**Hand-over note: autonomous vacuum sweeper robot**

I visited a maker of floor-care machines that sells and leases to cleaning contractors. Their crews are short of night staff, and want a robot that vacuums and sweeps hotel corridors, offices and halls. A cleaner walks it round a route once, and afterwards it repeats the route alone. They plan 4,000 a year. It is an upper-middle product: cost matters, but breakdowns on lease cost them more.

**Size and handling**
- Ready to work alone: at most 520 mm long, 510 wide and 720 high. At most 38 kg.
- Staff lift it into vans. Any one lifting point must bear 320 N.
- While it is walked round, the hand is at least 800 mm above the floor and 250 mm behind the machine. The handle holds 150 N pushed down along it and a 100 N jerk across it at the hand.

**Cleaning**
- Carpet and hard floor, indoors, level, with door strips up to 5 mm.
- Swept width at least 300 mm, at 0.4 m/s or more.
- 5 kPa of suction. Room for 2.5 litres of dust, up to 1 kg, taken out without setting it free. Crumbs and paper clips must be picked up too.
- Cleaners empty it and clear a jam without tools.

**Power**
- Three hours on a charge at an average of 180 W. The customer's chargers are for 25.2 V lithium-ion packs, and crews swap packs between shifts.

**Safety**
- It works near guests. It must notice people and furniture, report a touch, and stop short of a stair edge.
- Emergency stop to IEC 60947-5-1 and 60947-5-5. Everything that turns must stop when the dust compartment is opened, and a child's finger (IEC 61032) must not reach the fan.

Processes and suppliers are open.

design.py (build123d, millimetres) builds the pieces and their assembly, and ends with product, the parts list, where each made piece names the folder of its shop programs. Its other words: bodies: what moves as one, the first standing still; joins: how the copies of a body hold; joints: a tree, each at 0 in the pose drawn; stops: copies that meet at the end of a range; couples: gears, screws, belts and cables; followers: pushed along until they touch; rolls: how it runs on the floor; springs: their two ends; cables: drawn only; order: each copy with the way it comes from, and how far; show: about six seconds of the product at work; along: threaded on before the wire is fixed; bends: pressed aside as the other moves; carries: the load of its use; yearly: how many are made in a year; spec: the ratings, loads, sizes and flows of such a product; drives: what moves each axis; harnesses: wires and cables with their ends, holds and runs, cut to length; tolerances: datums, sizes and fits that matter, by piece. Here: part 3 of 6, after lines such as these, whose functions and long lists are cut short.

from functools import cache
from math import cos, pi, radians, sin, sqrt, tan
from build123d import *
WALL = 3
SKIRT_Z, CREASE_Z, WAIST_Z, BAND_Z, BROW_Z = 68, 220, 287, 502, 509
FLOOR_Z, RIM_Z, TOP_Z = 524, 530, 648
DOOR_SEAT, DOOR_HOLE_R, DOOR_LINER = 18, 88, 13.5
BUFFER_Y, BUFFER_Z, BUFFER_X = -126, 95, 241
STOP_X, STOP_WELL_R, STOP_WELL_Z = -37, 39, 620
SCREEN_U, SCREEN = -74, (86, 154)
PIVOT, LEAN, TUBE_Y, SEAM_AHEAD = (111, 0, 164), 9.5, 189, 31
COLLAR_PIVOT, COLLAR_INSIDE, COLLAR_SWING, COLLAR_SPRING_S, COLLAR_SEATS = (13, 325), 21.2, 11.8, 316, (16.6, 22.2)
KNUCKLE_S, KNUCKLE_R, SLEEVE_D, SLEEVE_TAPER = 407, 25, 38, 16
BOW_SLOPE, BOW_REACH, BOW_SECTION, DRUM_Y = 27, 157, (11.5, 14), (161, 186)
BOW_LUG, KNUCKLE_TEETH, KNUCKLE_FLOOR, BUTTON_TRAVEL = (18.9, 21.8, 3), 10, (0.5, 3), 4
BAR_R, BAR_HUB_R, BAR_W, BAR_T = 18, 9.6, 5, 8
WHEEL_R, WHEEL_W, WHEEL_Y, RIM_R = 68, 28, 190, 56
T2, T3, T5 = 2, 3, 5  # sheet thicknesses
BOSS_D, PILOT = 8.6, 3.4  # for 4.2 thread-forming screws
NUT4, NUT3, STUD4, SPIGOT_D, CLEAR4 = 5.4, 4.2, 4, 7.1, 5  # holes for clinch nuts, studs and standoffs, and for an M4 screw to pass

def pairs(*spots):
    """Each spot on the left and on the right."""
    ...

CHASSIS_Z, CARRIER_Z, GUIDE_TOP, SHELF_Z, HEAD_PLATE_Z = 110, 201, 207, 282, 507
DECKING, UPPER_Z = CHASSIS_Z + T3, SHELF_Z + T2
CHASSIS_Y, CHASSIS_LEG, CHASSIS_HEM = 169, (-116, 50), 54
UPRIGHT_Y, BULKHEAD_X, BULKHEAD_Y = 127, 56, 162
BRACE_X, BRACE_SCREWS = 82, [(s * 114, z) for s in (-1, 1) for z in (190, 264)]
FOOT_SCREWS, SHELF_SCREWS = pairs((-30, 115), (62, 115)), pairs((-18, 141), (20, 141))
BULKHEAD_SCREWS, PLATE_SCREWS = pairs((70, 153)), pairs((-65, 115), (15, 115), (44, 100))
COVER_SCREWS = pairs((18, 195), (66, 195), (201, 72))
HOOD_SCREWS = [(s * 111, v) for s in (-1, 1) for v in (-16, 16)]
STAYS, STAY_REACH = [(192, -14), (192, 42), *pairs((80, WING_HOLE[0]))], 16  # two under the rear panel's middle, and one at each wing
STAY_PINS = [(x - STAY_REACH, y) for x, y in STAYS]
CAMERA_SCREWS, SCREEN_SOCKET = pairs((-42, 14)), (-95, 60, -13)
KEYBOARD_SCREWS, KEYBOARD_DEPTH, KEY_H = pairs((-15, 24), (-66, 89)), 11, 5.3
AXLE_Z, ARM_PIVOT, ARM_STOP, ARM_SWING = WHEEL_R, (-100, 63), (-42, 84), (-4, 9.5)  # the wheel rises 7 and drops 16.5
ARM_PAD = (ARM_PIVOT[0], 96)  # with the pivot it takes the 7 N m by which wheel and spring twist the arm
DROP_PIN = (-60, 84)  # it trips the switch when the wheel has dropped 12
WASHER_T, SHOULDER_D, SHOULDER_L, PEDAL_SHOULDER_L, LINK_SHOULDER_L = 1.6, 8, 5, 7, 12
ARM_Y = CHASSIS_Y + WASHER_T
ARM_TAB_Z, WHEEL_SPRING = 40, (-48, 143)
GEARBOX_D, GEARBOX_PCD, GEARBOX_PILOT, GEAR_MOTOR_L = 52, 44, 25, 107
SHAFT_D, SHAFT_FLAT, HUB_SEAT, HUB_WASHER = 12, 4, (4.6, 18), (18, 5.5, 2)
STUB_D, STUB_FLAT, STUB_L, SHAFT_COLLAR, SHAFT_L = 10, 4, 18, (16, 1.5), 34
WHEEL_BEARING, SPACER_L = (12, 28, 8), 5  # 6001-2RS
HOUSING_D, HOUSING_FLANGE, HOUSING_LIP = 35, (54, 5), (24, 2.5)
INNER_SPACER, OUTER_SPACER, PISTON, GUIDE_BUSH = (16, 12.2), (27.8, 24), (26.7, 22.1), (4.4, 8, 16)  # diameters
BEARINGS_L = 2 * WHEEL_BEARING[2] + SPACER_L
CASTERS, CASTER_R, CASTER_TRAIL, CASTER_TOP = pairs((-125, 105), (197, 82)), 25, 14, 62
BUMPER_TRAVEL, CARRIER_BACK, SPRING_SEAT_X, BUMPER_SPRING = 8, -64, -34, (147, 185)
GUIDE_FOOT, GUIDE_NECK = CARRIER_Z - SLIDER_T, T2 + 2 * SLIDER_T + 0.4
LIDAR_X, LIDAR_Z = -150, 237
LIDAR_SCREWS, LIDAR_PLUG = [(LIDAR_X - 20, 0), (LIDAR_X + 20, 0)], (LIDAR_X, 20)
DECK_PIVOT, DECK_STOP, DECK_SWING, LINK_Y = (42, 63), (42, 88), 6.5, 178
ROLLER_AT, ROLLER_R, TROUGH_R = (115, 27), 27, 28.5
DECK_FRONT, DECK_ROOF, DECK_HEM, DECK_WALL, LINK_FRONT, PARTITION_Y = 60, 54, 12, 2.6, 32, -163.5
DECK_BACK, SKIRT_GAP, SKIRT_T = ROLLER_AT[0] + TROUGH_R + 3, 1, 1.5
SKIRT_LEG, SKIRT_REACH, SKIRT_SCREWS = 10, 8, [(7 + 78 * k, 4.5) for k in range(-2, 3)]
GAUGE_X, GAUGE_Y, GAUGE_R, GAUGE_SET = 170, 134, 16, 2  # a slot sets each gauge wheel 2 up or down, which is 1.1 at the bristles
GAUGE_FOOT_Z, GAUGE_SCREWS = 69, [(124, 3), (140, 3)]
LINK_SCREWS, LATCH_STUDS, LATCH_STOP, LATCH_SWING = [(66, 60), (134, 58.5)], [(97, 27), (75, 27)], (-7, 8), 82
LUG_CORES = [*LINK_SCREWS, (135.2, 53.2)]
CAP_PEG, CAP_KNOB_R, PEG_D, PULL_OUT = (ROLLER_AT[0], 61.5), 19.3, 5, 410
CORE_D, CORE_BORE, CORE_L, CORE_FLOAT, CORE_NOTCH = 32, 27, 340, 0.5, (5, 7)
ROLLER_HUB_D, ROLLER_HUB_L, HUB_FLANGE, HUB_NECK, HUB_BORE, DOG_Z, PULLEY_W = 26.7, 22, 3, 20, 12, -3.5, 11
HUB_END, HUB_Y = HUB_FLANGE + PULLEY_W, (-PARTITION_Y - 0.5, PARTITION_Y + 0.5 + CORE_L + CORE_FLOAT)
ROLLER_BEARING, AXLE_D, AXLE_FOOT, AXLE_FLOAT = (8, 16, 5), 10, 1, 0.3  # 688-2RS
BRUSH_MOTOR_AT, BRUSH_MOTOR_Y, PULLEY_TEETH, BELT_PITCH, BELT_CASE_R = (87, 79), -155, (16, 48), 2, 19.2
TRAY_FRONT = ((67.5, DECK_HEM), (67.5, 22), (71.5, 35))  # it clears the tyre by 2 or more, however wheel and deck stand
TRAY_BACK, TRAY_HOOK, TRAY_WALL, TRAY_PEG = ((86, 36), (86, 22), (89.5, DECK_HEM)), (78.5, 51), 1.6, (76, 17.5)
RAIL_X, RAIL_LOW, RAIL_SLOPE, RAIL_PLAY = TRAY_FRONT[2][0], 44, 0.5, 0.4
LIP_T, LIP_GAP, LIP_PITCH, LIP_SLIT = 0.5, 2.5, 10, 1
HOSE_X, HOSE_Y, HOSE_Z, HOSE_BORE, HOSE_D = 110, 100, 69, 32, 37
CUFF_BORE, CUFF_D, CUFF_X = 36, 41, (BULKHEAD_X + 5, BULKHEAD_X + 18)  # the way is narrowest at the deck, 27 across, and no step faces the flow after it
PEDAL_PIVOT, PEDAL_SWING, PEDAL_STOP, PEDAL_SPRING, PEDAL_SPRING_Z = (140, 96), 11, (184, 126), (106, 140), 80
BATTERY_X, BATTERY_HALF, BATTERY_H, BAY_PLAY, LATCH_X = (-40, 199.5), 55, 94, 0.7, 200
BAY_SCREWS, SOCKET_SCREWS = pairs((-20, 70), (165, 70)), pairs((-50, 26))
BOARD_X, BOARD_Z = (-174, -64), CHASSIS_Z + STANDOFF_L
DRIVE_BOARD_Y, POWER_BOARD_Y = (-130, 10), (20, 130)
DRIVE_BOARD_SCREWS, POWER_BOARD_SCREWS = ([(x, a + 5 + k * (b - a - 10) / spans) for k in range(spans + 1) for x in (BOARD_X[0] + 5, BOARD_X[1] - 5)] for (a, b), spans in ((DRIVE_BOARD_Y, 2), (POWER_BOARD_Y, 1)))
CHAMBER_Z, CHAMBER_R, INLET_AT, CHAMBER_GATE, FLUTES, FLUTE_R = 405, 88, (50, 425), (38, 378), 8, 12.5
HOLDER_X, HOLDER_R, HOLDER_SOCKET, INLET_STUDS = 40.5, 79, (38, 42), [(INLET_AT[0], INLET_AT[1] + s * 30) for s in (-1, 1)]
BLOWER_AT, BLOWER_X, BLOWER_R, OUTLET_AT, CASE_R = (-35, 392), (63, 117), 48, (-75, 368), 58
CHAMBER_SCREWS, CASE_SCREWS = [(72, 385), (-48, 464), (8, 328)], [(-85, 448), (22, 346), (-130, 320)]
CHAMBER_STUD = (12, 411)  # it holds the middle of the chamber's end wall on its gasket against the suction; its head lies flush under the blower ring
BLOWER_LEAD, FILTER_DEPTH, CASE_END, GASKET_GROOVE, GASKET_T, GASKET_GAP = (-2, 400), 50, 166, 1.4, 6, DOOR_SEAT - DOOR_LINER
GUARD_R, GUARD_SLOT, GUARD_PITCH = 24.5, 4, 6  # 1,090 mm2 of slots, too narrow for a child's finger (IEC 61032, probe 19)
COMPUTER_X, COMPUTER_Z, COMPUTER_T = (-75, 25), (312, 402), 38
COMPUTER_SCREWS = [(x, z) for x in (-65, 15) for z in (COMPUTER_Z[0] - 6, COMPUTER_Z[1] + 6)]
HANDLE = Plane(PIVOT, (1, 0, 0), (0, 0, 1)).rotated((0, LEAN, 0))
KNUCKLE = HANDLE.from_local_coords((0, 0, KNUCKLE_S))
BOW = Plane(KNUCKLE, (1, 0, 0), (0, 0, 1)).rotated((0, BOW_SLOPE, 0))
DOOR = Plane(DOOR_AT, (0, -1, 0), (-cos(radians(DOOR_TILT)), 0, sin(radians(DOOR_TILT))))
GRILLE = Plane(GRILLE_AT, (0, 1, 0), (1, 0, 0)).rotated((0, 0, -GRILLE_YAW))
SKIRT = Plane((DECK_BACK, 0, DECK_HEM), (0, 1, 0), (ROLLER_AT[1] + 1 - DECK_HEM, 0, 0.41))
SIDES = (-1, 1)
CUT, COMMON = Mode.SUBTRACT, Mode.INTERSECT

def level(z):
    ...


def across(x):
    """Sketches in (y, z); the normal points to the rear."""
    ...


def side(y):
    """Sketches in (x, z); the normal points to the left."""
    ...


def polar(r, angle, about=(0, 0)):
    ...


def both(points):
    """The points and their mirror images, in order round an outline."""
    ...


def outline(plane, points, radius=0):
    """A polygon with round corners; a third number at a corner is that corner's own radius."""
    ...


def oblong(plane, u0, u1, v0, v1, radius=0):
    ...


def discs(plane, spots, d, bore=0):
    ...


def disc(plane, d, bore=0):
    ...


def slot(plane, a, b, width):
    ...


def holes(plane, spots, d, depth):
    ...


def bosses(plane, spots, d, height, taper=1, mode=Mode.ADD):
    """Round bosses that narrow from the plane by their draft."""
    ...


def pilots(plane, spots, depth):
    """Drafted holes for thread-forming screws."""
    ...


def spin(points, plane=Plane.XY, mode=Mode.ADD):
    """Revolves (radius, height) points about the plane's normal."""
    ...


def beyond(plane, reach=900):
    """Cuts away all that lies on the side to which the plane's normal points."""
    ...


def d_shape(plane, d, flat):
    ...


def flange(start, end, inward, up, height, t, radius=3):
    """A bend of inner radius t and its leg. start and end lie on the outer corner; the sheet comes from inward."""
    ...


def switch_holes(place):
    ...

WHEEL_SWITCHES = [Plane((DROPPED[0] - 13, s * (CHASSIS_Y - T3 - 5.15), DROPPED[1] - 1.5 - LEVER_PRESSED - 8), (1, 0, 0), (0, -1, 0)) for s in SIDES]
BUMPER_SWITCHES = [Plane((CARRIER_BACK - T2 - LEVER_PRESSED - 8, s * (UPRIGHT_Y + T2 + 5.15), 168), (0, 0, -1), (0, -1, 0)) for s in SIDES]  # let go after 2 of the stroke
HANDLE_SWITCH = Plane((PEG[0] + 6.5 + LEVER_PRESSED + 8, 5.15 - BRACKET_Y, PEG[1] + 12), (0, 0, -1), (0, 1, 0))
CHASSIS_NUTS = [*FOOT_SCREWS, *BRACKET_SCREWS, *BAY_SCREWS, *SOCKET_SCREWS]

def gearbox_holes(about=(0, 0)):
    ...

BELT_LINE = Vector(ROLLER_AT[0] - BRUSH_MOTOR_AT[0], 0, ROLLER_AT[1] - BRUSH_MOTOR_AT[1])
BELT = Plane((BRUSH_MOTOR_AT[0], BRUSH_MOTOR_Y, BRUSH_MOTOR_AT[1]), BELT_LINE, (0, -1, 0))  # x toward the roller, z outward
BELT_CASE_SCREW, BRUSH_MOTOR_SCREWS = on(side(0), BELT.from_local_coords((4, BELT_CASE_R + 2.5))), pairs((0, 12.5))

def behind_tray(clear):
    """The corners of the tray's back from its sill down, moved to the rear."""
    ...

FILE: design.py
def make_guide_bush():
    (bore, neck, rim), top = (d / 2 for d in GUIDE_BUSH), GUIDE_TOP - GUIDE_FOOT
    with BuildPart() as part:
        spin([(bore, 0), (neck, 0), (neck, GUIDE_NECK), (rim, GUIDE_NECK), (rim, top), (bore, top)])
    return part.part


def make_spring_peg():
    with BuildPart() as part:
        spin([(1.6, 0), (7.2, 0), (6.4, 11), (1.75, 11)])
    return part.part


@cache
def trough(inset=0):
    """The brush housing's outside, or with an inset its room."""
    (x, z), wall = ROLLER_AT, DECK_WALL - inset
    r = TROUGH_R + wall
    with BuildSketch(side(LINK_Y)) as section:
        with Locations(ROLLER_AT):
            Circle(r)
        add(oblong(Plane.XY, 0, 200, -20, z + 1), mode=CUT)
        add(outline(Plane.XY, [(DECK_FRONT + inset, DECK_HEM), (x + r + 0.4, DECK_HEM), (x + sqrt(r * r - 1), z + 1), (x, DECK_ROOF + wall), (DECK_FRONT + inset + 0.6, DECK_ROOF + wall, 1.5 + wall)]))
    with BuildPart() as part:
        extrude(section.sketch, LINK_Y - PARTITION_Y)
        bosses(level(46), [(HOSE_X, HOSE_Y)], HOSE_BORE + 0.6 - 2 * inset, HOSE_Z + 19 - 46, 0.6)
    return part.part


def housing_front(mode):
    """Below the rail the tray itself shuts the front."""
    extrude(outline(side(0), [(DECK_FRONT - 4, 0), (RAIL_X, 0), (RAIL_X, RAIL_LOW), (DECK_FRONT - 2, RAIL_LOW)]), LINK_Y + 1, both=True, mode=mode)


def gauge_screws(s):
    return [(x, s * GAUGE_Y + y) for x, y in GAUGE_SCREWS]


@cache
def housing_moulding():
    ends = ((-1, PARTITION_Y), (1, LINK_Y))
    with BuildPart() as part:
        add(trough())
        for s, y in ends:
            for x, z in LINK_SCREWS:
                extrude(outline(side(y), [(x - 4.5, z - 13), (x + 4.5, z - 13), (x + 4.1, z + 4.2, 4), (x - 4.1, z + 4.2, 4)]), s * 19)
            (front, middle), (rear, _) = gauge_screws(s)
            bosses(level(GAUGE_FOOT_Z), gauge_screws(s), BOSS_D, ROLLER_AT[1] + 8 - GAUGE_FOOT_Z, -0.6)
            extrude(oblong(level(GAUGE_FOOT_Z - 1), front, rear, middle - 0.8, middle + 0.8), -24, taper=-0.6)
        add(trough(DECK_WALL), mode=CUT)
        housing_front(CUT)
        for s, y in ends:
            pilots(side(y), LUG_CORES, s * 17)
            for screw, depth in zip(gauge_screws(s), (12.5, 22)):
                pilots(level(GAUGE_FOOT_Z), [screw], -depth)
    return part.part


def make_brush_housing():
    with BuildPart() as part:
        add(housing_moulding())
        holes(SKIRT, SKIRT_SCREWS, 3.4, -DECK_WALL - 1)
    return part.part


def make_skirt():
    """Its blade is the ramp up which the brush sweeps litter, to carry it over its top and throw it into the tray."""
    tip = SKIRT_GAP - DECK_HEM
    with BuildPart() as part:
        extrude(outline(side(LINK_Y - 0.2), [(0, 0), (0, SKIRT_LEG), (SKIRT_T, SKIRT_LEG), (SKIRT_T, -0.5), (1 - SKIRT_REACH, tip), (-SKIRT_REACH, tip), (-DECK_WALL, 0)]), LINK_Y - PARTITION_Y - 0.4)
        holes(across(0), SKIRT_SCREWS, 3.4, SKIRT_T)
    return part.part


def make_skirt_clamp():
    with BuildPart() as part:
        extrude(oblong(Plane.XY, PARTITION_Y + 0.5, LINK_Y - 1, -0.5, SKIRT_LEG - 0.5, 2), T3)
        holes(Plane.XY, SKIRT_SCREWS, 3, T3)
    return part.part

def make_gauge_bracket():
    """About the middle of its wheel. The two wheels bear the deck's weight and its suction, and keep the seals off the floor."""
    y, top = -LINK_SHOULDER_L / 2 - WASHER_T, GAUGE_FOOT_Z + T2
    front, rear = GAUGE_SCREWS[0][0] - 6, GAUGE_X - 12
    with BuildPart() as part:
        extrude(outline(side(y), [(front, top - 4), (front, 61, 3), (136, 56, 10), (GAUGE_X - 14, 36, 10), (GAUGE_X - 8, 7, 6), (GAUGE_X + 9, 7, 6), (GAUGE_X + 9, 30, 10), (rear, top - 8), (rear, top - 4)]), T2)
        flange((front, y - T2, top), (rear, y - T2, top), (0, 0, -1), (0, 1, 0), 21, T2)
        holes(level(top), GAUGE_SCREWS, CLEAR4, -T2)
        extrude(slot(side(y), (GAUGE_X, GAUGE_R - GAUGE_SET), (GAUGE_X, GAUGE_R + GAUGE_SET), 6.4), T2, mode=CUT)
    return part.part


def make_end_skirt():
    (x, z), r = ROLLER_AT, CAP_KNOB_R + 0.7
    with BuildPart() as part:
        extrude(outline(side(0), [(x - r, SKIRT_GAP), (DECK_BACK - 0.5, SKIRT_GAP), (DECK_BACK - 0.5, 20), (x + r, 20), (x + r, z - r, 12), (x - r, z - r, 12), (x - r, 20), (TRAY_BACK[1][0] + 2.2, 20)]), SKIRT_T)
    return part.part


def make_tray_lip():
    """A curtain of thin fingers on the tray's front. Litter up to 10 across folds them back under the tray, 15 short of the bristles."""
    left, right = -HUB_Y[0], CORE_L - HUB_Y[0]
    slits = [(left + LIP_PITCH * k + u, z) for k in range(1, CORE_L // LIP_PITCH) for z, u in both([(LIP_GAP, -LIP_SLIT / 2), (DECK_HEM, -LIP_SLIT / 2)])]
    with BuildPart() as part:
        extrude(outline(Plane.XY, [(left, LIP_GAP), *slits, (right, LIP_GAP), (right, TRAY_FRONT[1][1]), (left, TRAY_FRONT[1][1])]), LIP_T)
    return part.part


def motor_well(mode):
    bosses(side(PARTITION_Y - 2), [BRUSH_MOTOR_AT], 2 * BELT_CASE_R - 5.2, PARTITION_Y - 2 - BRUSH_MOTOR_Y + WALL, mode=mode)


def make_belt_case():
    """The left end wall of the brush room, and behind it a closed room for the belt; the hub's flange runs in the wall as a thread guard."""
    wall, depth = side(PARTITION_Y - 2), LINK_Y + PARTITION_Y - 2
    with BuildPart() as part:
        extrude(outline(wall, [(DECK_FRONT, DECK_ROOF - 2), (TRAY_HOOK[0] + 1, DECK_ROOF - 2), *behind_tray(1.5), (DECK_BACK - 0.3, DECK_HEM), (DECK_BACK - 0.3, 66, 10), (DECK_FRONT, 66, 5)]), -2)
        extrude(slot(wall, BRUSH_MOTOR_AT, ROLLER_AT, 2 * BELT_CASE_R), -2)
        extrude(discs(wall, [BELT_CASE_SCREW], BOSS_D), -2)
        extrude(slot(wall, BRUSH_MOTOR_AT, ROLLER_AT, 2 * BELT_CASE_R), depth, taper=0.8)
        bosses(wall, [*LINK_SCREWS, BELT_CASE_SCREW], BOSS_D, depth)
        bosses(side(PARTITION_Y), [BRUSH_MOTOR_AT], 2 * BELT_CASE_R - 0.6, PARTITION_Y - BRUSH_MOTOR_Y)
        extrude(slot(wall, BRUSH_MOTOR_AT, ROLLER_AT, 2 * BELT_CASE_R - 4.2), depth, taper=-0.8, mode=CUT)
        motor_well(CUT)
        holes(wall, [ROLLER_AT], CORE_D + 1.4, -2)
        bosses(side(-LINK_Y), LINK_SCREWS, CLEAR4, -depth - 2, 0.6, CUT)
        pilots(side(-LINK_Y), [BELT_CASE_SCREW], -depth)
        for v, width in ((0, 16.4), *((v, 3.4) for _, v in BRUSH_MOTOR_SCREWS)):  # slots that let the motor tension the belt
            extrude(slot(BELT, (-1, v), (1, v), width), WALL, mode=CUT)
    return part.part


def cap_room(mode):
    bosses(side(LINK_Y + T2), [ROLLER_AT], 2 * CAP_KNOB_R - 4.6, LINK_Y + T2 - HUB_Y[1] - HUB_END - AXLE_FOOT, mode=mode)


def make_roller_cap():
    """The right end wall of the brush room. It carries the idler hub in its knob, and sits in the link by a rim and a peg."""
    face, height = side(LINK_Y + T2), HUB_Y[1] + HUB_END + AXLE_FOOT + WALL - LINK_Y - T2
    with BuildPart() as part:
        extrude(discs(face, [ROLLER_AT], 2 * TROUGH_R + 7), -2)
        extrude(discs(face, [ROLLER_AT], 2 * TROUGH_R - 0.5, 2 * TROUGH_R - 4.5), T2)
        beyond(-level(DECK_HEM))
        extrude(slot(face, CAP_PEG, ROLLER_AT, 12), -2)
        bosses(face, [ROLLER_AT], 2 * CAP_KNOB_R, -height)
        cap_room(CUT)
        bosses(face, [CAP_PEG], PEG_D, 7, 2)
        holes(face, [ROLLER_AT], 5.3, -height)
    return part.part


def under_rail(x, clear=0):
    """A point of the rail's sloping underside, which turns litter down into the tray."""
    return (x, RAIL_LOW + RAIL_SLOPE * (x - RAIL_X - TRAY_WALL - RAIL_PLAY) - clear)


def tray_outline(y, inset=0):
    with BuildSketch(side(y)) as sketch:
        add(outline(Plane.XY, [*TRAY_FRONT, under_rail(RAIL_X, 1), under_rail(TRAY_HOOK[0] + 2, 1), *TRAY_BACK]))
        if inset:
            offset(amount=-inset, kind=Kind.INTERSECTION)
    return sketch.sketch


def make_tray_rail():
    (hook, top), front, rear = TRAY_HOOK, RAIL_X - RAIL_PLAY, RAIL_X + TRAY_WALL + RAIL_PLAY
    groove = [(front, RAIL_LOW), (front, top + 0.6), (hook + RAIL_PLAY, top + 0.6), (hook + RAIL_PLAY, top - TRAY_WALL), (rear, top - TRAY_WALL), (rear, RAIL_LOW)]
    with BuildPart() as part:
        extrude(outline(side(LINK_Y - 0.5), [(front - 2, DECK_ROOF), (front - 2, RAIL_LOW), *groove, under_rail(RAIL_X + 20), (RAIL_X + 20, DECK_ROOF)]), LINK_Y - PARTITION_Y - 1)
    return part.part


def make_debris_tray():
    """A drawer, open at the top; it hangs in the rail by a hook on its front wall."""
    y, (hook, top), (_, sill) = LINK_Y - 2, TRAY_HOOK, TRAY_BACK[0]
    length, inside = y - PARTITION_Y, RAIL_X + TRAY_WALL
    with BuildPart() as part:
        extrude(tray_outline(y), length)
        extrude(tray_outline(y, TRAY_WALL), length, mode=CUT)
        beyond(level(sill))
        extrude(outline(side(y), [(RAIL_X, sill), (inside, sill), (inside, top - TRAY_WALL), (hook, top - TRAY_WALL), TRAY_HOOK, (RAIL_X, top)]), length)
    return part.part


def tray_wall(y, s):
    """An end wall, with a rim that is cemented into the drawer."""
    extrude(tray_outline(y), -s * 2)
    extrude(tray_outline(y, TRAY_WALL + 0.1), s * 3)
    extrude(tray_outline(y, TRAY_WALL + 1.5), s * 3, mode=CUT)


def make_tray_end():
    with BuildPart() as part:
        tray_wall(LINK_Y - 2, 1)
        spin([(0, 0), (PEG_D / 2, 0), (PEG_D / 2 - 0.1, T2), (1, 3.6), (0, 3.6)], Plane((TRAY_PEG[0], LINK_Y, TRAY_PEG[1]), (1, 0, 0), (0, 1, 0)))
    return part.part


def make_tray_handle():
    """The latch turns down over the rim of its box; the fingers pull its tab."""
    y, depth = PARTITION_Y - 2, LINK_Y + PARTITION_Y + T2 - 0.2
    with BuildPart() as part:
        tray_wall(PARTITION_Y, -1)
        extrude(tray_outline(y, 0.6), depth, taper=0.8)
        extrude(tray_outline(y, 2.6), depth, taper=-0.8, mode=CUT)
        extrude(oblong(side(y), 74.5, 77, DECK_HEM + 1, 30, 1), depth + 18, taper=0.6)
    return part.part


def make_tray_latch():
    """A turn button about its stud, z outward. Tray and brush press on it only along the stud, and its heel rests on the stop pin."""
    half = LATCH_STOP[1] - STUD4 / 2
    with BuildPart() as part:
        bosses(level(2), [(0, 0)], 2 * half - 1, -2)
        extrude(oblong(level(2), LATCH_STOP[0] - 2, 19, -half, half, 2), 2.8)
        holes(Plane.XY, [(0, 0)], 4.4, 5)
    return part.part


MOUTH = DOOR.offset(-DOOR_SEAT - WALL - GASKET_GAP)


@cache
def chamber_body(inset=0):
    """Its flutes carry the bag holder, and keep a way open for the air all round the bag."""
    flutes = [polar(HOLDER_R + 0.2 + FLUTE_R + WALL, (k + 0.5) * 360 / FLUTES, (0, CHAMBER_Z)) for k in range(FLUTES)]
    with BuildPart() as part:
        bosses(across(BULKHEAD_X - inset), [(0, CHAMBER_Z)], 2 * (CHAMBER_R - inset), -260, -0.7)
        bosses(across(BULKHEAD_X + 1), flutes, 2 * (FLUTE_R + inset), -270, 0.6, CUT)
        beyond(MOUTH)
    return part.part


def make_bag_chamber():
    inside = across(BULKHEAD_X - WALL)
    with BuildPart() as rim:
        bosses(across(-200), [(0, CHAMBER_Z)], 2 * CHAMBER_R + 28, 100, 0.7)
        beyond(MOUTH)
        beyond(-MOUTH.offset(-WALL))
    with BuildPart() as part:
        add([chamber_body(), rim.part])
        add(chamber_body(WALL), mode=CUT)
        holes(inside, [INLET_AT], CUFF_BORE + 2, WALL)
        bosses(inside, [BLOWER_AT], 80, -5)
        bosses(inside, [BLOWER_AT], 76, -5, -1, CUT)
        for v in ((k + 0.5) * GUARD_PITCH for k in range(-4, 4)):
            reach, (y, z) = sqrt((GUARD_R - GUARD_SLOT / 2) ** 2 - v ** 2), BLOWER_AT
            for s in SIDES:
                extrude(slot(inside, (y + s * GUARD_PITCH / 2, z + v), (y + s * reach, z + v), GUARD_SLOT), WALL, mode=CUT)
        holes(inside, [*CHAMBER_SCREWS, CHAMBER_STUD], CLEAR4, WALL)
        extrude(discs(across(BULKHEAD_X), [BLOWER_AT], 71, 51), -GASKET_GROOVE, mode=CUT)
    return part.part


def make_inlet_pipe():
    """Its bore runs on flush with the hose's and widens toward the bag. It stays on the bulkhead when the chamber comes out."""
    back, r = BULKHEAD_X + T2, CUFF_BORE / 2 + 0.15
    tail = CUFF_X[1] - back
    with BuildPart() as part:
        extrude(discs(across(back), [INLET_AT], CUFF_D + 5), 2.5)
        extrude(slot(across(back), *INLET_STUDS, 13), 2.5)
        spin([(0, -29), (r - 0.8, -29), (r - 0.3, -26), (r, 0), (r, 2.5), (r - 0.15, tail), (0, tail)], Plane((back, *INLET_AT), (0, 1, 0), (1, 0, 0)))
        bosses(across(CUFF_X[1]), [INLET_AT], HOSE_BORE, -tail - 29, -0.6, CUT)
        holes(across(back), INLET_STUDS, CLEAR4, 2.5)
    return part.part


def finger_hole(mode):
    bosses(level(CHAMBER_Z - HOLDER_R - 4), [(-160, 0)], 22, 6, 2, mode)


def make_bag_holder():
    """A scoop that is drawn out by its finger hole with the bag on it. The bag's collar is fitted in the open; two ears between the flutes lead the socket onto the inlet pipe."""
    axis, face, (bore, socket) = (0, CHAMBER_Z), across(HOLDER_X - 2.5), HOLDER_SOCKET
    vents = [p for r, count in ((0, 1), (21, 6), (42, 12), (63, 18)) for k in range(count) if (Vector(p := polar(r, k * 360 / count, axis)) - Vector(INLET_AT)).length > 32]
    with BuildPart() as part:
        bosses(face, [axis], 2 * HOLDER_R, -230, -0.6)
        bosses(face, [axis], 2 * HOLDER_R - 4.4, -230, -0.6, CUT)
        for s in SIDES:
            beyond(Plane((HOLDER_X, s * 62, CHAMBER_Z - 49), z_dir=(-0.1, s * 0.73, 0.68)))
        beyond(MOUTH.offset(1.2))
        finger_hole(CUT)
        extrude(discs(face, [axis], 2 * HOLDER_R), 2.5)
        extrude(oblong(face, -83, 83, CHAMBER_Z - 20, CHAMBER_Z + 20, 3), 2.5)
        holes(face, vents, 15, 2.5)
        bosses(face, [INLET_AT], socket, -14, 0.6)
        bosses(across(HOLDER_X), [INLET_AT], socket + 1, BULKHEAD_X - WALL - GASKET_GAP - HOLDER_X)
        bosses(across(BULKHEAD_X - WALL - GASKET_GAP), [INLET_AT], bore, -26, 1, CUT)
    return part.part


@cache
def case_body(inset=0):
    with BuildPart() as part:
        extrude(slot(across(BULKHEAD_X + 4), BLOWER_AT, OUTLET_AT, 2 * (CASE_R + WALL - inset)), CASE_END - BULKHEAD_X - 4 - inset, taper=1)
        beyond(GRILLE.offset(-FILTER_DEPTH - inset))
    return part.part


def case_outlet(mode):
    bosses(across(BLOWER_X[1] + 7), [OUTLET_AT], 72, 42, mode=mode)


def make_blower_case():
    face, end = across(BULKHEAD_X + 4), BLOWER_X[1] + 5
    with BuildPart() as ribs:
        for angle in (-69, 31, 131):
            plane = Plane((0, *BLOWER_AT), (0, *polar(1, angle)), (1, 0, 0))
            extrude(oblong(plane.offset(66), BLOWER_R + 6.2, 62, -0.8, 0.8), 101, taper=-0.5)
            extrude(oblong(plane.offset(end), BLOWER_R - 7, 62, -0.8, 0.8), 45, taper=-0.5)
        add(case_body(WALL / 2), mode=COMMON)
    with BuildPart() as part:
        add(case_body())
        extrude(slot(face, BLOWER_AT, OUTLET_AT, 2 * CASE_R + 16), WALL)
        extrude(discs(face, CASE_SCREWS, 19), WALL)
        extrude(discs(face.offset(-2), CASE_SCREWS, 9), 6)
        add(case_body(WALL), mode=CUT)
        add(ribs.part)
        holes(face.offset(-2), CASE_SCREWS, CLEAR4, 6)
        case_outlet(CUT)
        holes(across(CASE_END), [BLOWER_LEAD], 10, -WALL)
    return part.part


def make_filter_well():
    """Welded to the blower case; it keeps the fine filter on the grille's axis."""
    with BuildPart() as part:
        spin([(50.2, -FILTER_DEPTH), (53, -FILTER_DEPTH), (52.6, -14), (51.4, -14), (50.55, -17)])
    return part.part


def make_case_gasket():
    with BuildPart() as part:
        extrude(slot(across(BULKHEAD_X + T2), BLOWER_AT, OUTLET_AT, 2 * CASE_R + 15), 3)
        extrude(slot(across(BULKHEAD_X + T2), BLOWER_AT, OUTLET_AT, 2 * CASE_R + 1), 3, mode=CUT)
    return part.part


def make_blower_ring():
    with BuildPart() as part:
        spin([(BLOWER_R - 8, -6), (BLOWER_R + 6, -6), (BLOWER_R + 6, 9), (BLOWER_R - 1, 9), (BLOWER_R - 1, 0), (BLOWER_R - 8, 0)])
    return part.part


def flat_ring(d, bore, thickness):
    with BuildPart() as part:
        extrude(disc(Plane.XY, d, bore), thickness)
    return part.part


def make_chamber_gasket():
    return flat_ring(70, 52, 2)


def make_door_gasket():
    """Soft foam with a slip film, squeezed by a quarter: 13 N, and 0.8 N m to turn the door."""
    return flat_ring(203, 190, GASKET_T)


def make_inlet_gasket():
    return flat_ring(50, CUFF_BORE - 0.5, GASKET_T)


def make_filter_gasket():
    return flat_ring(98, 84, 6)


def make_prefilter():
    return flat_ring(78, 0, 10)


DRIVE_BOARD, POWER_BOARD = ([(BOARD_X[0], a), (BOARD_X[1], a), (BOARD_X[1], b), (BOARD_X[0], b)] for a, b in (DRIVE_BOARD_Y, POWER_BOARD_Y))
DISPLAY_BOARD = both([(-74, 95), (-40, 95), (4, 58)])


def board(corners, screws):
    with BuildPart() as part:
        extrude(outline(Plane.XY, corners), 1.6)
        holes(Plane.XY, screws, 3.2, 1.6)
    return part.part


def make_drive_board():
    return board(DRIVE_BOARD, DRIVE_BOARD_SCREWS)


def make_power_board():
    return board(POWER_BOARD, POWER_BOARD_SCREWS)


def make_display_board():
    return board(DISPLAY_BOARD, KEYBOARD_SCREWS)


# ---- Bought parts, drawn to their outer sizes
def turned(points):
    with BuildPart() as part:
        spin(points)
    return part.part


def headed(points, key, top, depth):
    with BuildPart() as part:
        spin(points)
        with BuildSketch(level(top)):
            RegularPolygon(key / 2, 6, major_radius=False)
        extrude(amount=-depth, mode=CUT)
    return part.part


def shank(d, length):
    return [(0, -length), (0.39 * d, -length), (d / 2, 0.12 * d - length), (d / 2, 0)]


@cache
def button_screw(d, length):
    r, h = {3: 2.85, 4: 3.8, 5: 4.75, 6: 5.25, 8: 7}[d], 0.55 * d
    return headed([*shank(d, length), (r, 0), (r, 0.15 * h), (0.9 * r, 0.4 * h), (0.41 * r, h), (0, h)], 0.6 * d, h, h / 2)


@cache
def cap_screw(d, length):
    r = {3: 2.75, 4: 3.5, 5: 4.25, 6: 5}[d]
    return headed([*shank(d, length), (r, 0), (r, 0.9 * d), (0.9 * r, d), (0, d)], 0.78 * d, d, 0.55 * d)


@cache
def tapping_screw(d, length):
    return turned([(0, -length), (0.1 * d, -length), (d / 2, 0.8 * d - length), (d / 2, 0), (0.95 * d, 0), (0.95 * d, 0.48 * d), (0.62 * d, 0.83 * d), (0, 0.83 * d)])


@cache
def shoulder_screw(length):
    """The shoulder stands on z = 0; the M6 thread points down."""
    r = SHOULDER_D / 2 - 0.02
    return headed([*shank(6, 9), (r, 0), (r, length), (6.5, length), (6.5, length + 5.5), (0, length + 5.5)], 4, length + 5.5, 3)


@cache
def nut(d, flats, height, collar=0):
    with BuildPart() as part:
        with BuildSketch():
            RegularPolygon(flats / 2, 6, major_radius=False)
        extrude(amount=height)
        if collar:
            extrude(disc(level(height), flats - 0.8), collar)
        holes(Plane.XY, [(0, 0)], d, height + collar)
    return part.part


def clinch_nut(d, hole, across_body, height):
    return turned([(d / 2, -0.9), (hole / 2, -0.9), (hole / 2, 0), (across_body / 2, 0), (across_body / 2, height), (d / 2, height)])


def clinch_stud(length=14):
    return turned([(0, 0), (2, 0), (2, length - 0.5), (1.55, length), (0, length)])


def make_gear_motor():
    r = GEARBOX_D / 2
    with BuildPart() as part:
        spin([(0, -GEAR_MOTOR_L), (r - 3, -GEAR_MOTOR_L), (r - 1, 2 - GEAR_MOTOR_L), (r - 1, -45), (r, -45), (r, 0), (GEARBOX_PILOT / 2, 0), (GEARBOX_PILOT / 2, 1.2), (9.05, 1.2), (9.05, -20.1), (0, -20.1)])
        holes(Plane.XY, gearbox_holes(), 4, -10)
    return part.part


def make_gear_motor_output():
    with BuildPart() as part:
        extrude(disc(level(-20), 18), 19.8)
        extrude(d_shape(Plane.XY, STUB_D, STUB_FLAT + 0.02), -16, mode=CUT)
    return part.part


def make_caster_stem():
    return turned([(0, 51), (8, 51), (8, 52.9), (5, 52.9), (5, 56), (14, 56), (14, 59), (10, CASTER_TOP), (4, CASTER_TOP), (4, CASTER_TOP + 13), (0, CASTER_TOP + 13)])


def make_caster_fork():
    with BuildPart() as part:
        extrude(outline(side(13), [(-15, 56), (-15, 48), (CASTER_TRAIL - 5, CASTER_R - 7, 5), (CASTER_TRAIL + 8, CASTER_R - 7, 5), (18, 56)]), 26)
        extrude(oblong(level(0), -30, 40, -10.5, 10.5), 53, mode=CUT)
        holes(level(50), [(0, 0)], 10.1, 8)
        extrude(discs(side(15), [(CASTER_TRAIL, CASTER_R)], 6), 30)
    return part.part


def make_caster_wheel():
    return turned(both([(3.05, 10.3), (7, 10.3), (8, 9), (CASTER_R, 9, 4)]))


def make_gauge_wheel():
    return turned(both([(4.1, 5.75), (7, 5.75), (8, 5), (GAUGE_R, 5, 3)]))


def make_microswitch():
    with BuildPart() as part:
        extrude(oblong(level(-5.15), -14, 14, -8, 8, 2), 10.3)
        holes(level(-6), [(s * 11.1, -s * 5.15) for s in SIDES], 3.1, 12)
    return part.part


def switch_lever(rise):
    with BuildPart() as part:
        extrude(outline(level(-2), [(-11, 8), (-10, 8), (12, 7.8 + rise), (14, 7.8 + rise), (14, 8 + rise), (11.95, 8 + rise), (-10.05, 8.2), (-11, 8.2)]), 4)
    return part.part


def make_cliff_sensor():
    with BuildPart() as part:
        extrude(slot(Plane.XY, (-15, 0), (15, 0), 8), 2)
        extrude(oblong(Plane.XY, -10, 10, -6, 6, 1), 14)
        holes(Plane.XY, [(-15, 0), (15, 0)], 3.4, 2)
    return part.part


def make_lidar():
    height = SHELF_Z - LIDAR_Z
    with BuildPart() as part:
        spin([(0, 0), (27, 0, 3), (30, 26), (34, 27), (34, height), (0, height)])
        holes(level(height), [(x - LIDAR_X, y) for x, y in LIDAR_SCREWS], 3, -8)
    return part.part


def make_brush_motor():
    with BuildPart() as part:
        spin([(0, -66), (19, -66), (21, -64), (21, 0), (8, 0), (8, 1.5), (2.55, 1.5), (2.55, -20.1), (0, -20.1)])
        holes(Plane.XY, BRUSH_MOTOR_SCREWS, 3, -7)
    return part.part


PITCH_R = [teeth * BELT_PITCH / (2 * pi) for teeth in PULLEY_TEETH]
PULLEY_AT = BRUSH_MOTOR_Y + HUB_Y[0] + HUB_FLANGE  # along the belt plane's normal


def pulley(r, bore):
    return turned([(bore / 2, 0), (r + 1.6, 0), (r + 1.6, 0.8), (r - 0.25, 0.8), (r - 0.25, PULLEY_W - 0.8), (r + 1.6, PULLEY_W - 0.8), (r + 1.6, PULLEY_W), (bore / 2, PULLEY_W)])


SET_SCREW = Plane((7, 0, 6.5), z_dir=(1, 0, 0))  # in the belt's plane


def make_motor_pulley():
    with BuildPart() as part:
        add(Pos(0, 0, PULLEY_AT) * pulley(PITCH_R[0], 5))
        extrude(disc(level(2), 13, 5), PULLEY_AT - 2)
        holes(SET_SCREW.offset(2), [(0, 0)], 3, -8)
    return part.part


def make_brush_motor_shaft():
    with BuildPart() as part:
        extrude(disc(level(-20), 5), 41)
        extrude(oblong(level(2), 2, 3, -3, 3), 19, mode=CUT)  # flat for the set screw
    return part.part


def make_belt():
    def loop(grow):
        small, large, span = PITCH_R[0] + grow, PITCH_R[1] + grow, BELT_LINE.length
        way = Vector((small - large) / span, sqrt(1 - ((small - large) / span) ** 2))
        a, b, c, d = both([tuple(way * small)[:2], tuple(Vector(span, 0) + way * large)[:2]])
        with BuildSketch(level(1)) as sketch:
            with BuildLine():
                Line(b, a)
                ThreePointArc(a, (-small, 0), d)
                Line(d, c)
                ThreePointArc(c, (span + large, 0), b)
            make_face()
        return sketch.sketch
    with BuildPart() as part:
        extrude(loop(0.75), 9)
        extrude(loop(-0.25), 9, mode=CUT)
    return part.part


def make_bristle_sleeve():
    with BuildSketch(level(-CORE_L / 2)) as rows:
        with PolarLocations((ROLLER_R + CORE_D / 2) / 2, 6):
            Rectangle(ROLLER_R - CORE_D / 2 - 0.2, 3)
        Circle(CORE_D / 2 + 2)
        Circle(CORE_D / 2 + 0.05, mode=CUT)
    with BuildPart() as part:
        extrude(rows.sketch, CORE_L)
    return part.part


def make_hose():
    x, start = HOSE_X, HOSE_Z
    with BuildLine() as path:
        FilletPolyline((x, HOSE_Y, start), (x, HOSE_Y, 225), (x, INLET_AT[0], 313), (x, INLET_AT[0], 350), radius=60)
        FilletPolyline((x, INLET_AT[0], 350), (x, *INLET_AT), (CUFF_X[1] - 1, *INLET_AT), radius=34)
    with BuildPart() as part:
        sweep(discs(level(start), [(x, HOSE_Y)], HOSE_D, HOSE_BORE), path.line)
        extrude(discs(across(CUFF_X[0]), [INLET_AT], CUFF_D, HOSE_BORE + 1), CUFF_X[1] - CUFF_X[0] + 1.5)
        holes(across(CUFF_X[0]), [INLET_AT], CUFF_BORE, CUFF_X[1] - CUFF_X[0])
    return part.part


def make_blower():
    length = BLOWER_X[1] - BLOWER_X[0]
    with BuildPart() as part:
        spin([(19, 0), (BLOWER_R, 0), (BLOWER_R, length), (0, length), (0, 40.1), (4.05, 40.1), (4.05, 22), (24, 22), (24, length - 3), (BLOWER_R - 2, length - 3), (BLOWER_R - 2, 2), (19, 2)])
        holes(level(length - 3), [polar(32, 70 + 40 * k) for k in range(8)], 13, 3)
    return part.part


def make_impeller():
    with BuildSketch(level(4)) as vanes:
        with PolarLocations(28, 9):
            Rectangle(24, 1.2, rotation=40)
    with BuildPart() as part:
        spin([(0, 12), (4, 12), (8, 17), (41, 17), (41, 19), (7, 19), (7, 21.9), (4, 21.9), (4, 40), (0, 40)])
        extrude(vanes.sketch, 13)
    return part.part


def make_dust_bag():
    def sack(inset):
        with BuildPart() as solid:
            bosses(across(HOLDER_X - 2.5 - 2 * inset), [(0, CHAMBER_Z)], 2 * (HOLDER_R - 2.3 - inset), -230, -0.6)
            beyond(MOUTH.offset(-2 - inset))
        return solid.part
    with BuildPart() as part:
        add(sack(0))
        add(sack(0.8), mode=CUT)
        holes(across(HOLDER_X), [INLET_AT], HOLDER_SOCKET[1] - 0.04, -10)
    return part.part


def make_fine_filter():
    low, high = 4 - FILTER_DEPTH, -6
    pleats = [(5 + 4 * k, high if k % 2 else low + 3) for k in range(10)]
    return turned([(0, low + 3), *pleats, (49.8, high), (49.8, low), (42, low), *((r, z - 3) for r, z in reversed(pleats)), (0, low)])


def make_battery():
    with BuildPart() as part:
        extrude(oblong(across(BATTERY_X[0]), -BATTERY_HALF, BATTERY_HALF, DECKING, DECKING + BATTERY_H, 6), BATTERY_X[1] - BATTERY_X[0])
        extrude(oblong(across(BATTERY_X[1]), -35, 35, DECKING + 64, DECKING + 84, 5), -20, mode=CUT)
        extrude(oblong(across(BATTERY_X[0]), -15, 15, DECKING + 9, DECKING + 23), 9, mode=CUT)  # sprung contacts take up 1 each way
    return part.part


def make_battery_socket():
    x = BATTERY_X[0]
    with BuildPart() as part:
        extrude(oblong(level(DECKING), x - 18, x, -32, 32, 2), 4)
        extrude(oblong(level(DECKING), x - 18, x, -19, 19, 2), 28)
        extrude(oblong(across(x), -14, 14, DECKING + 10, DECKING + 22), 8)
        chamfer(part.faces().sort_by(Axis.X)[-1].edges(), 2.5)
        holes(level(DECKING), SOCKET_SCREWS, CLEAR4, 4)
    return part.part


def make_computer():
    face = side(UPRIGHT_Y + T2)
    with BuildPart() as part:
        extrude(oblong(face, *COMPUTER_X, COMPUTER_Z[0] - 12, COMPUTER_Z[1] + 12, 3), -3)
        extrude(oblong(face, *COMPUTER_X, *COMPUTER_Z, 4), -COMPUTER_T)
        for x in range(COMPUTER_X[0] + 8, COMPUTER_X[1] - 8, 8):
            extrude(oblong(face.offset(-COMPUTER_T), x, x + 4, *COMPUTER_Z), 6, mode=CUT)
        holes(face, COMPUTER_SCREWS, CLEAR4, -3)
    return part.part


def camera(screws, width, height, lenses):
    (u, low), (_, high) = screws
    v = (low + high) / 2
    with BuildPart() as part:
        extrude(oblong(Plane.XY, u - width / 2, u + width / 2, v - height / 2, v + height / 2, 6), 21)
        extrude(discs(level(21), [(u, v + k) for k in lenses], 10), 2)
        holes(Plane.XY, screws, 3, 8)
    return part.part


def make_display():
    with BuildPart() as part:
        extrude(oblong(level(-2.5), SCREEN_U - 49, SCREEN_U + 51, -82.5, 82.5, 1), -5)
        with Locations((*SCREEN_SOCKET[:2], -7.5)):
            Box(8, 14, -7.5 - SCREEN_SOCKET[2], align=(Align.CENTER, Align.CENTER, Align.MAX))
    return part.part


def make_stop_switch():
    with BuildPart() as part:
        spin([(0, -42), (10.5, -42), (10.5, -14), (11, -14), (11, 0), (28, 0), (28, 1), (14.5, 1), (14.5, 12), (6.05, 12), (6.05, -4), (0, -4)])
    return part.part


def make_stop_button():
    return turned([(0, 0), (6, 0), (6, 17), (15, 17), (19, 22), (19, 32, 4), (0, 33)])


def panel_part(head_d, head_h, length):
    return turned([(0, -length), (7.5, -length), (7.5, -12), (8, -12), (8, 0), (head_d / 2, 0), (head_d / 2, head_h, 1), (0, head_h)])


def make_charging_socket():
    with BuildPart() as part:
        add(panel_part(24, 4, 20))
        holes(level(4), [(0, 0)], 12, -8)
        extrude(discs(level(-4), [(-3, 0), (3, 0)], 2), 6)
    return part.part


def led_strip(length):
    with BuildPart() as part:
        extrude(oblong(Plane.XY, -length / 2, length / 2, -4, 4), 2)
    return part.part


@cache
def grommet(hole, sheet, bore):
    r = hole / 2
    return turned([(bore / 2, -1.5), (r + 1, -1.5, 0.6), (r + 1, 0), (r, 0), (r, sheet), (r + 2, sheet), (r + 2, sheet + 1.5, 0.6), (bore / 2, sheet + 1.5)])


def make_tie_mount():
    with BuildPart() as part:
        extrude(oblong(Plane.XY, -6.5, 6.5, -6.5, 6.5, 1), 1.2)
        extrude(oblong(Plane.XY, -4.5, 4.5, -2.5, 2.5), 4.4)
        extrude(oblong(side(3), -2.2, 2.2, 1.2, 3), 6, mode=CUT)
    return part.part


# ---- Where the copies stand
def at(plane, spots=((0, 0),), flip=False):
    return [plane.location * Pos(*spot) * Rot(180 * flip, 0, 0) for spot in spots]


def outward(y, spots, sides=SIDES, inward=False):
    """Places on the left and right, y from the middle, with z pointing away from it."""
    return [Plane((x, s * y, z), (1, 0, 0), (0, -s if inward else s, 0)).location for s in sides for x, z in spots]


def moved(places, *shifts):
    return [place * (shift if isinstance(shift, Location) else Pos(0, 0, shift)) for place in places for shift in shifts]


def switch_screws(switches, ways):
    return [Plane(p + Vector(0, way * 5.15, 0), (1, 0, 0), (0, way, 0)).location for switch, way in zip(switches, ways) for p in switch_holes(switch)]


HERE = [Location()]
TUBES = [HANDLE.location * Pos(0, s * TUBE_Y, 0) * Rot(0, 0, 90 - 90 * s) for s in SIDES]
KNUCKLES = moved(TUBES, Plane((0, 0, KNUCKLE_S), (-1, 0, 0), (0, 1, 0)).location)
AXLES, WHEELS = outward(ARM_Y + T3, [(0, AXLE_Z)]), outward(WHEEL_Y, [(0, AXLE_Z)])
ROLLER, ROLLER_ENDS = outward(CORE_L / 2 - HUB_Y[0], [ROLLER_AT], [1]), [outward(y, [ROLLER_AT], [s])[0] for s, y in zip(SIDES, HUB_Y)]
GAUGES = [Plane((GAUGE_X, s * GAUGE_Y, GAUGE_R), (1, 0, 0), (0, 1, 0)).location for s in SIDES]
LATCHES = [Plane((x, s * (LINK_Y + T2), z), (s, 0, 0), (0, s, 0)).location for s, (x, z) in zip(SIDES, LATCH_STUDS)]
SWITCHES = [plane.location for plane in (*WHEEL_SWITCHES, *BUMPER_SWITCHES, HANDLE_SWITCH)]
BUMPER_SPRINGS = [(s * BUMPER_SPRING[0], BUMPER_SPRING[1]) for s in SIDES]
STOP = at(level(STOP_WELL_Z), [(STOP_X, 0)])
SIDE_LIGHTS, REAR_LIGHT_Z, LIGHT_L = pairs((50, 180)), 499, (70, 200)
BAY_Y, BAY_TOP = BATTERY_HALF + BAY_PLAY + T2, DECKING + BATTERY_H + BAY_PLAY + T2

TIES = {  # name: what the mount sticks on, its plane with the bundle along x, the bundle's diameter
    **{f"{hand} front": ("Chassis-1", Plane((-90, s * 135, DECKING)), 3) for s, hand in ((-1, "left"), (1, "right"))},
    "left middle": ("Chassis-1", Plane((-5, -148, DECKING)), 2),
    "left rear": ("Chassis-1", Plane((125, -122, DECKING)), 2),
    "bay wall": ("Battery bay-1", Plane((-15, BAY_Y, 190), (1, 0, 0), (0, 1, 0)), 7.5),
    "bay top": ("Battery bay-1", Plane((95, 30, BAY_TOP)), 7.5),
    "left upright": ("Left lower upright-1", Plane((-10, -UPRIGHT_Y, 175), (1, 0, 0), (0, 1, 0)), 5.5),
    "right upright": ("Right lower upright-1", Plane((-5, UPRIGHT_Y + T2, 240), (1, 0, 0), (0, 1, 0)), 5),
    "shelf": ("Shelf-1", Plane((LIDAR_X, 105, UPPER_Z), (0, 1, 0), (0, 0, 1)), 3.5),
    "bulkhead": ("Bulkhead-1", Plane((BULKHEAD_X, 152, 370), (0, 0, 1), (-1, 0, 0)), 5),
    "pillar": ("Right upper upright-1", Plane((-60, UPRIGHT_Y, 380), (1, 0, 0), (0, -1, 0)), 2),
    "neck": ("Head tray-1", Plane((-5, -45, FLOOR_Z), (1, 1, 0), (0, 0, 1)), 3.5),
    "console": ("Head tray-1", Plane((60, 30, FLOOR_Z)), 3.5),
}
CLINCHED = {  # each sheet's M4 nuts, on the face away from the screw
    "Chassis": at(level(CHASSIS_Z), CHASSIS_NUTS, True),
    "Shelf": at(level(SHELF_Z), COVER_SCREWS + BULKHEAD_SCREWS, True),
    "Bulkhead": at(level(HEAD_PLATE_Z - T2), PLATE_SCREWS[4:], True) + at(across(BULKHEAD_X + T2), CHAMBER_SCREWS),
    "Camera bracket": at(level(FLOOR_Z + T2), CAMERA_SCREWS),
}
for k, hand in enumerate(("Left", "Right")):
    CLINCHED[f"{hand} lower upright"] = at(level(SHELF_Z - T2), SHELF_SCREWS[k::2], True) + at(across(BRACE_X - T2), BRACE_SCREWS[2 * k:2 * k + 2], True)
    CLINCHED[f"{hand} upper upright"] = at(level(HEAD_PLATE_Z - T2), PLATE_SCREWS[k:4:2], True) + at(DOOR.offset(-DOOR_SEAT - WALL - T2), HOOD_SCREWS[2 - 2 * k:4 - 2 * k], True)
CLINCHED["Right upper upright"] += outward(UPRIGHT_Y, COMPUTER_SCREWS, [1], True)
BUFFER_MIDDLE = Pos(224, 0, BUFFER_Z)
CASTER_FEET = [Pos(x, y, 0) * Rot(0, 0, 180) for x, y in CASTERS]
WHEEL_SPRING_L, RETURN_SPRING_L = CHASSIS_Z - ARM_TAB_Z - T3, SPRING_SEAT_X - CARRIER_BACK
WHEEL_COIL, RETURN_COIL, PEDAL_COIL, COLLAR_COIL = (21, 3), (10, 0.8), (10, 1.2), (6, 0.5)  # outer diameter, wire
LOCK_BARS = [Plane(KNUCKLE + Vector(0, s * (TUBE_Y + KNUCKLE_FLOOR[0]), 0), BOW.z_dir, (0, -s, 0)).location for s in SIDES]
LOCK_SPRING_L, PEDAL_SPRING_L, COLLAR_SPRING_L = TUBE_Y + KNUCKLE_FLOOR[0] - BAR_T - DRUM_Y[0] - 0.8 * WALL, CHASSIS_Z - PEDAL_SPRING_Z, COLLAR_SEATS[1] - COLLAR_SEATS[0]


def coil(size, length):
    return flat_ring(size[0], size[0] - 2 * size[1], length)


def make_wheel_spring():
    return coil(WHEEL_COIL, WHEEL_SPRING_L)


def make_return_spring():
    return coil(RETURN_COIL, RETURN_SPRING_L)


def make_pedal_spring():
    return coil(PEDAL_COIL, PEDAL_SPRING_L)


def make_lock_spring():
    return coil(RETURN_COIL, LOCK_SPRING_L)


def make_collar_spring():
    return coil(COLLAR_COIL, COLLAR_SPRING_L)


# ---- Materials and bought units
ZINC, BLACK_STEEL, ALUMINIUM, TUBE = ("steel DC01", "zinc steel"), ("steel DC01", "black paint"), ("aluminium 6061-T6", "aluminium"), ("aluminium 6063-T6", "#1f2023 anodised")
STRONG_STEEL = ("structural steel S355", "black paint")  # ordered as S355MC, the cold-forming kind, for bends of one thickness
DARK, TOUGH, NYLON = (("ABS", "#2e3136 plastic"), ("PC-ABS", "#2e3136 plastic"), ("PA6-GF30", "#2e3136 plastic"))
WHITE, BLUE, LIGHT = ("ABS", "white plastic"), ("acetal (POM)", "#0a6cf0 plastic"), ("PC", "#2f6bff plastic")
GREY, DUCT, SINTERED, SPRING = ("ABS", "grey plastic"), ("PP", "grey plastic"), ("sintered steel", "steel"), ("spring steel", "steel")
RUBBER, FOAM, BOARD = ("rubber EPDM", "black rubber"), ("foam", "black foam"), ("FR4", "green")
M3X8, M3X14, M4X8, M5X10, TAPPING = ({"bought": name} for name in ("ISO7380 M3x8", "ISO4762 M3x14", "ISO7380 M4x8", "ISO7380 M5x10", "TAPPING 4.2x13"))
STUD, LOCK_NUT, NUT6, SPIGOT = ({"bought": name} for name in ("STUD M4x14", "ISO10511 M4", "ISO4032 M6", "STANDOFF M4x10"))
GEAR_MOTOR = "brushless planetary gear motor 52 mm, 24 V 50 W, 20:1, with Hall encoder"
BRUSH_MOTOR = "brushless motor 42 mm, 24 V 50 W, 4000 rpm, with Hall encoder"
BLOWER = "brushless centrifugal blower motor 24 V 150 W with driver and Hall encoder"
CASTER = "swivel castor 50 mm with M8 stem"
MICROSWITCH = "V3 microswitch with leaf lever, 30 V 0.1 A"
STOP_BUTTON = "emergency stop button 22 mm, twist release, 2 NC contacts, 30 V 3 A"


def made(material, finish):
    return {"material": material, "finish": finish}


def bought(name, finish, grams, **more):
    return {"bought": name, "finish": finish, "grams": grams, **more}


def soft(name):
    return bought(name, "black rubber", 2, material="rubber")


def thread(male, d, spot, start, end):
    return {"male": male, "d": d, "pitch": {3: 0.5, 4: 0.7, 8: 1.25}.get(d, 1), "from": [*spot, start], "to": [*spot, end]}


def shoulder(length):
    return bought(f"shoulder screw 8 x {length}, M6, with thread lock", "steel", 8 + length / 2, threads=[thread(True, 6, (0, 0), 0, -9)])


PLACES = {
    "Chassis": HERE,
    "Left lower upright": HERE,
    "Right lower upright": HERE,
    "Frame brace": HERE,
    "Left upper upright": HERE,
    "Right upper upright": HERE,
    "Shelf": HERE,
    "Bulkhead": HERE,
    "Head plate": HERE,
    "Panel stay": [Pos(x - STAYS[0][0], y, 0) for x, y in STAYS],
    "Clinch nut": [place for places in CLINCHED.values() for place in places],
    "Foot screw": at(level(DECKING + T2), FOOT_SCREWS),
    "Brace screw": at(across(BRACE_X + T2), BRACE_SCREWS),
    "Shelf screw": at(level(UPPER_Z + T2), SHELF_SCREWS),
    "Bulkhead screw": at(level(UPPER_Z + T2), BULKHEAD_SCREWS),
    "Stay pin": at(level(SHELF_Z), STAY_PINS),
    "Plate screw": at(level(BROW_Z), PLATE_SCREWS),
    "Caster post": at(level(CASTER_TOP), CASTERS),
    "Caster screw, thread lock": at(level(DECKING), CASTERS),
    "Caster stem": CASTER_FEET,
    "Caster fork": CASTER_FEET,
    "Caster wheel": moved(CASTER_FEET, Pos(CASTER_TRAIL, 0, CASTER_R) * Rot(90, 0, 0)),
    "Left wheel arm": HERE,
    "Right wheel arm": HERE,
    "Arm washer": outward(CHASSIS_Y, [ARM_PIVOT, ARM_PAD, ARM_STOP]),
    "Arm pivot screw": outward(CHASSIS_Y, [ARM_PIVOT]),
    "Arm stop screw": outward(CHASSIS_Y, [ARM_STOP]),
    "Arm pad screw": outward(CHASSIS_Y, [ARM_PAD]),
    "Arm nut": outward(CHASSIS_Y - T3, [ARM_PIVOT, ARM_PAD, ARM_STOP], inward=True),
    "Drop pin": outward(ARM_Y + T3, [DROP_PIN]),
    "Peg screw": at(level(ARM_TAB_Z), pairs(WHEEL_SPRING), True) + at(level(DECKING), pairs(WHEEL_SPRING)),
    "Spring peg": at(level(ARM_TAB_Z + T3), pairs(WHEEL_SPRING)) + at(level(CHASSIS_Z), pairs(WHEEL_SPRING), True),
    "Wheel spring": at(level(ARM_TAB_Z + T3), pairs(WHEEL_SPRING)),
    "Gear motor": moved(AXLES, -T3),
    "Gear motor output": moved(AXLES, -T3),
    "Bearing housing": AXLES,
    "Housing screw, thread lock": moved(AXLES, *(Pos(*p, HOUSING_FLANGE[1]) for p in gearbox_holes())),
    "Wheel bearing outer ring": moved(AXLES, 0, BEARINGS_L - WHEEL_BEARING[2]),
    "Wheel bearing inner ring": moved(AXLES, 0, BEARINGS_L - WHEEL_BEARING[2]),
    "Outer spacer": moved(AXLES, WHEEL_BEARING[2]),
    "Inner spacer": moved(AXLES, WHEEL_BEARING[2]),
    "Wheel shaft": AXLES,
    "Hub insert": WHEELS,
    "Wheel hub": WHEELS,
    "Tyre": WHEELS,
    "Hub washer": moved(WHEELS, HUB_SEAT[1]),
    "Hub screw, thread lock": moved(WHEELS, HUB_SEAT[1] + HUB_WASHER[2]),
    "Wheel cap": WHEELS,
    "Brush housing": HERE,
    "Left deck link": HERE,
    "Right deck link": HERE,
    "Link screw": outward(LINK_Y + T2, LINK_SCREWS, [1]),
    "Long link screw": outward(LINK_Y + T2, LINK_SCREWS, [-1]),
    "Deck pivot screw": outward(CHASSIS_Y, [DECK_PIVOT]),
    "Deck stop screw": outward(CHASSIS_Y, [DECK_STOP]),
    "Deck nut": outward(CHASSIS_Y - T3, [DECK_PIVOT, DECK_STOP], inward=True),
    "Skirt": [Plane(SKIRT.origin, SKIRT.z_dir, SKIRT.y_dir).location],
    "Skirt clamp": at(SKIRT.offset(SKIRT_T)),
    "Skirt screw, nylon patch": at(SKIRT.offset(-DECK_WALL), SKIRT_SCREWS, True),
    "Gauge bracket": [Pos(0, s * GAUGE_Y, 0) for s in SIDES],
    "Gauge screw": at(level(GAUGE_FOOT_Z + T2), gauge_screws(-1) + gauge_screws(1)),
    "Gauge wheel": GAUGES,
    "Gauge axle": moved(GAUGES, -LINK_SHOULDER_L / 2),
    "Gauge washer": moved(GAUGES, -LINK_SHOULDER_L / 2 - WASHER_T),
    "Gauge nut": moved(GAUGES, *at(level(-LINK_SHOULDER_L / 2 - WASHER_T - T2), flip=True)),
    "End skirt": [Pos(0, PARTITION_Y - 2, 0), Pos(0, LINK_Y + T2 + 2 + SKIRT_T, 0)],
    "Roller cap": HERE,
    "Roller axle": ROLLER_ENDS,
    "Axle screw, thread lock": [end * Pos(0, 0, HUB_END + AXLE_FOOT + wall) for end, wall in zip(ROLLER_ENDS, (T2, WALL))],
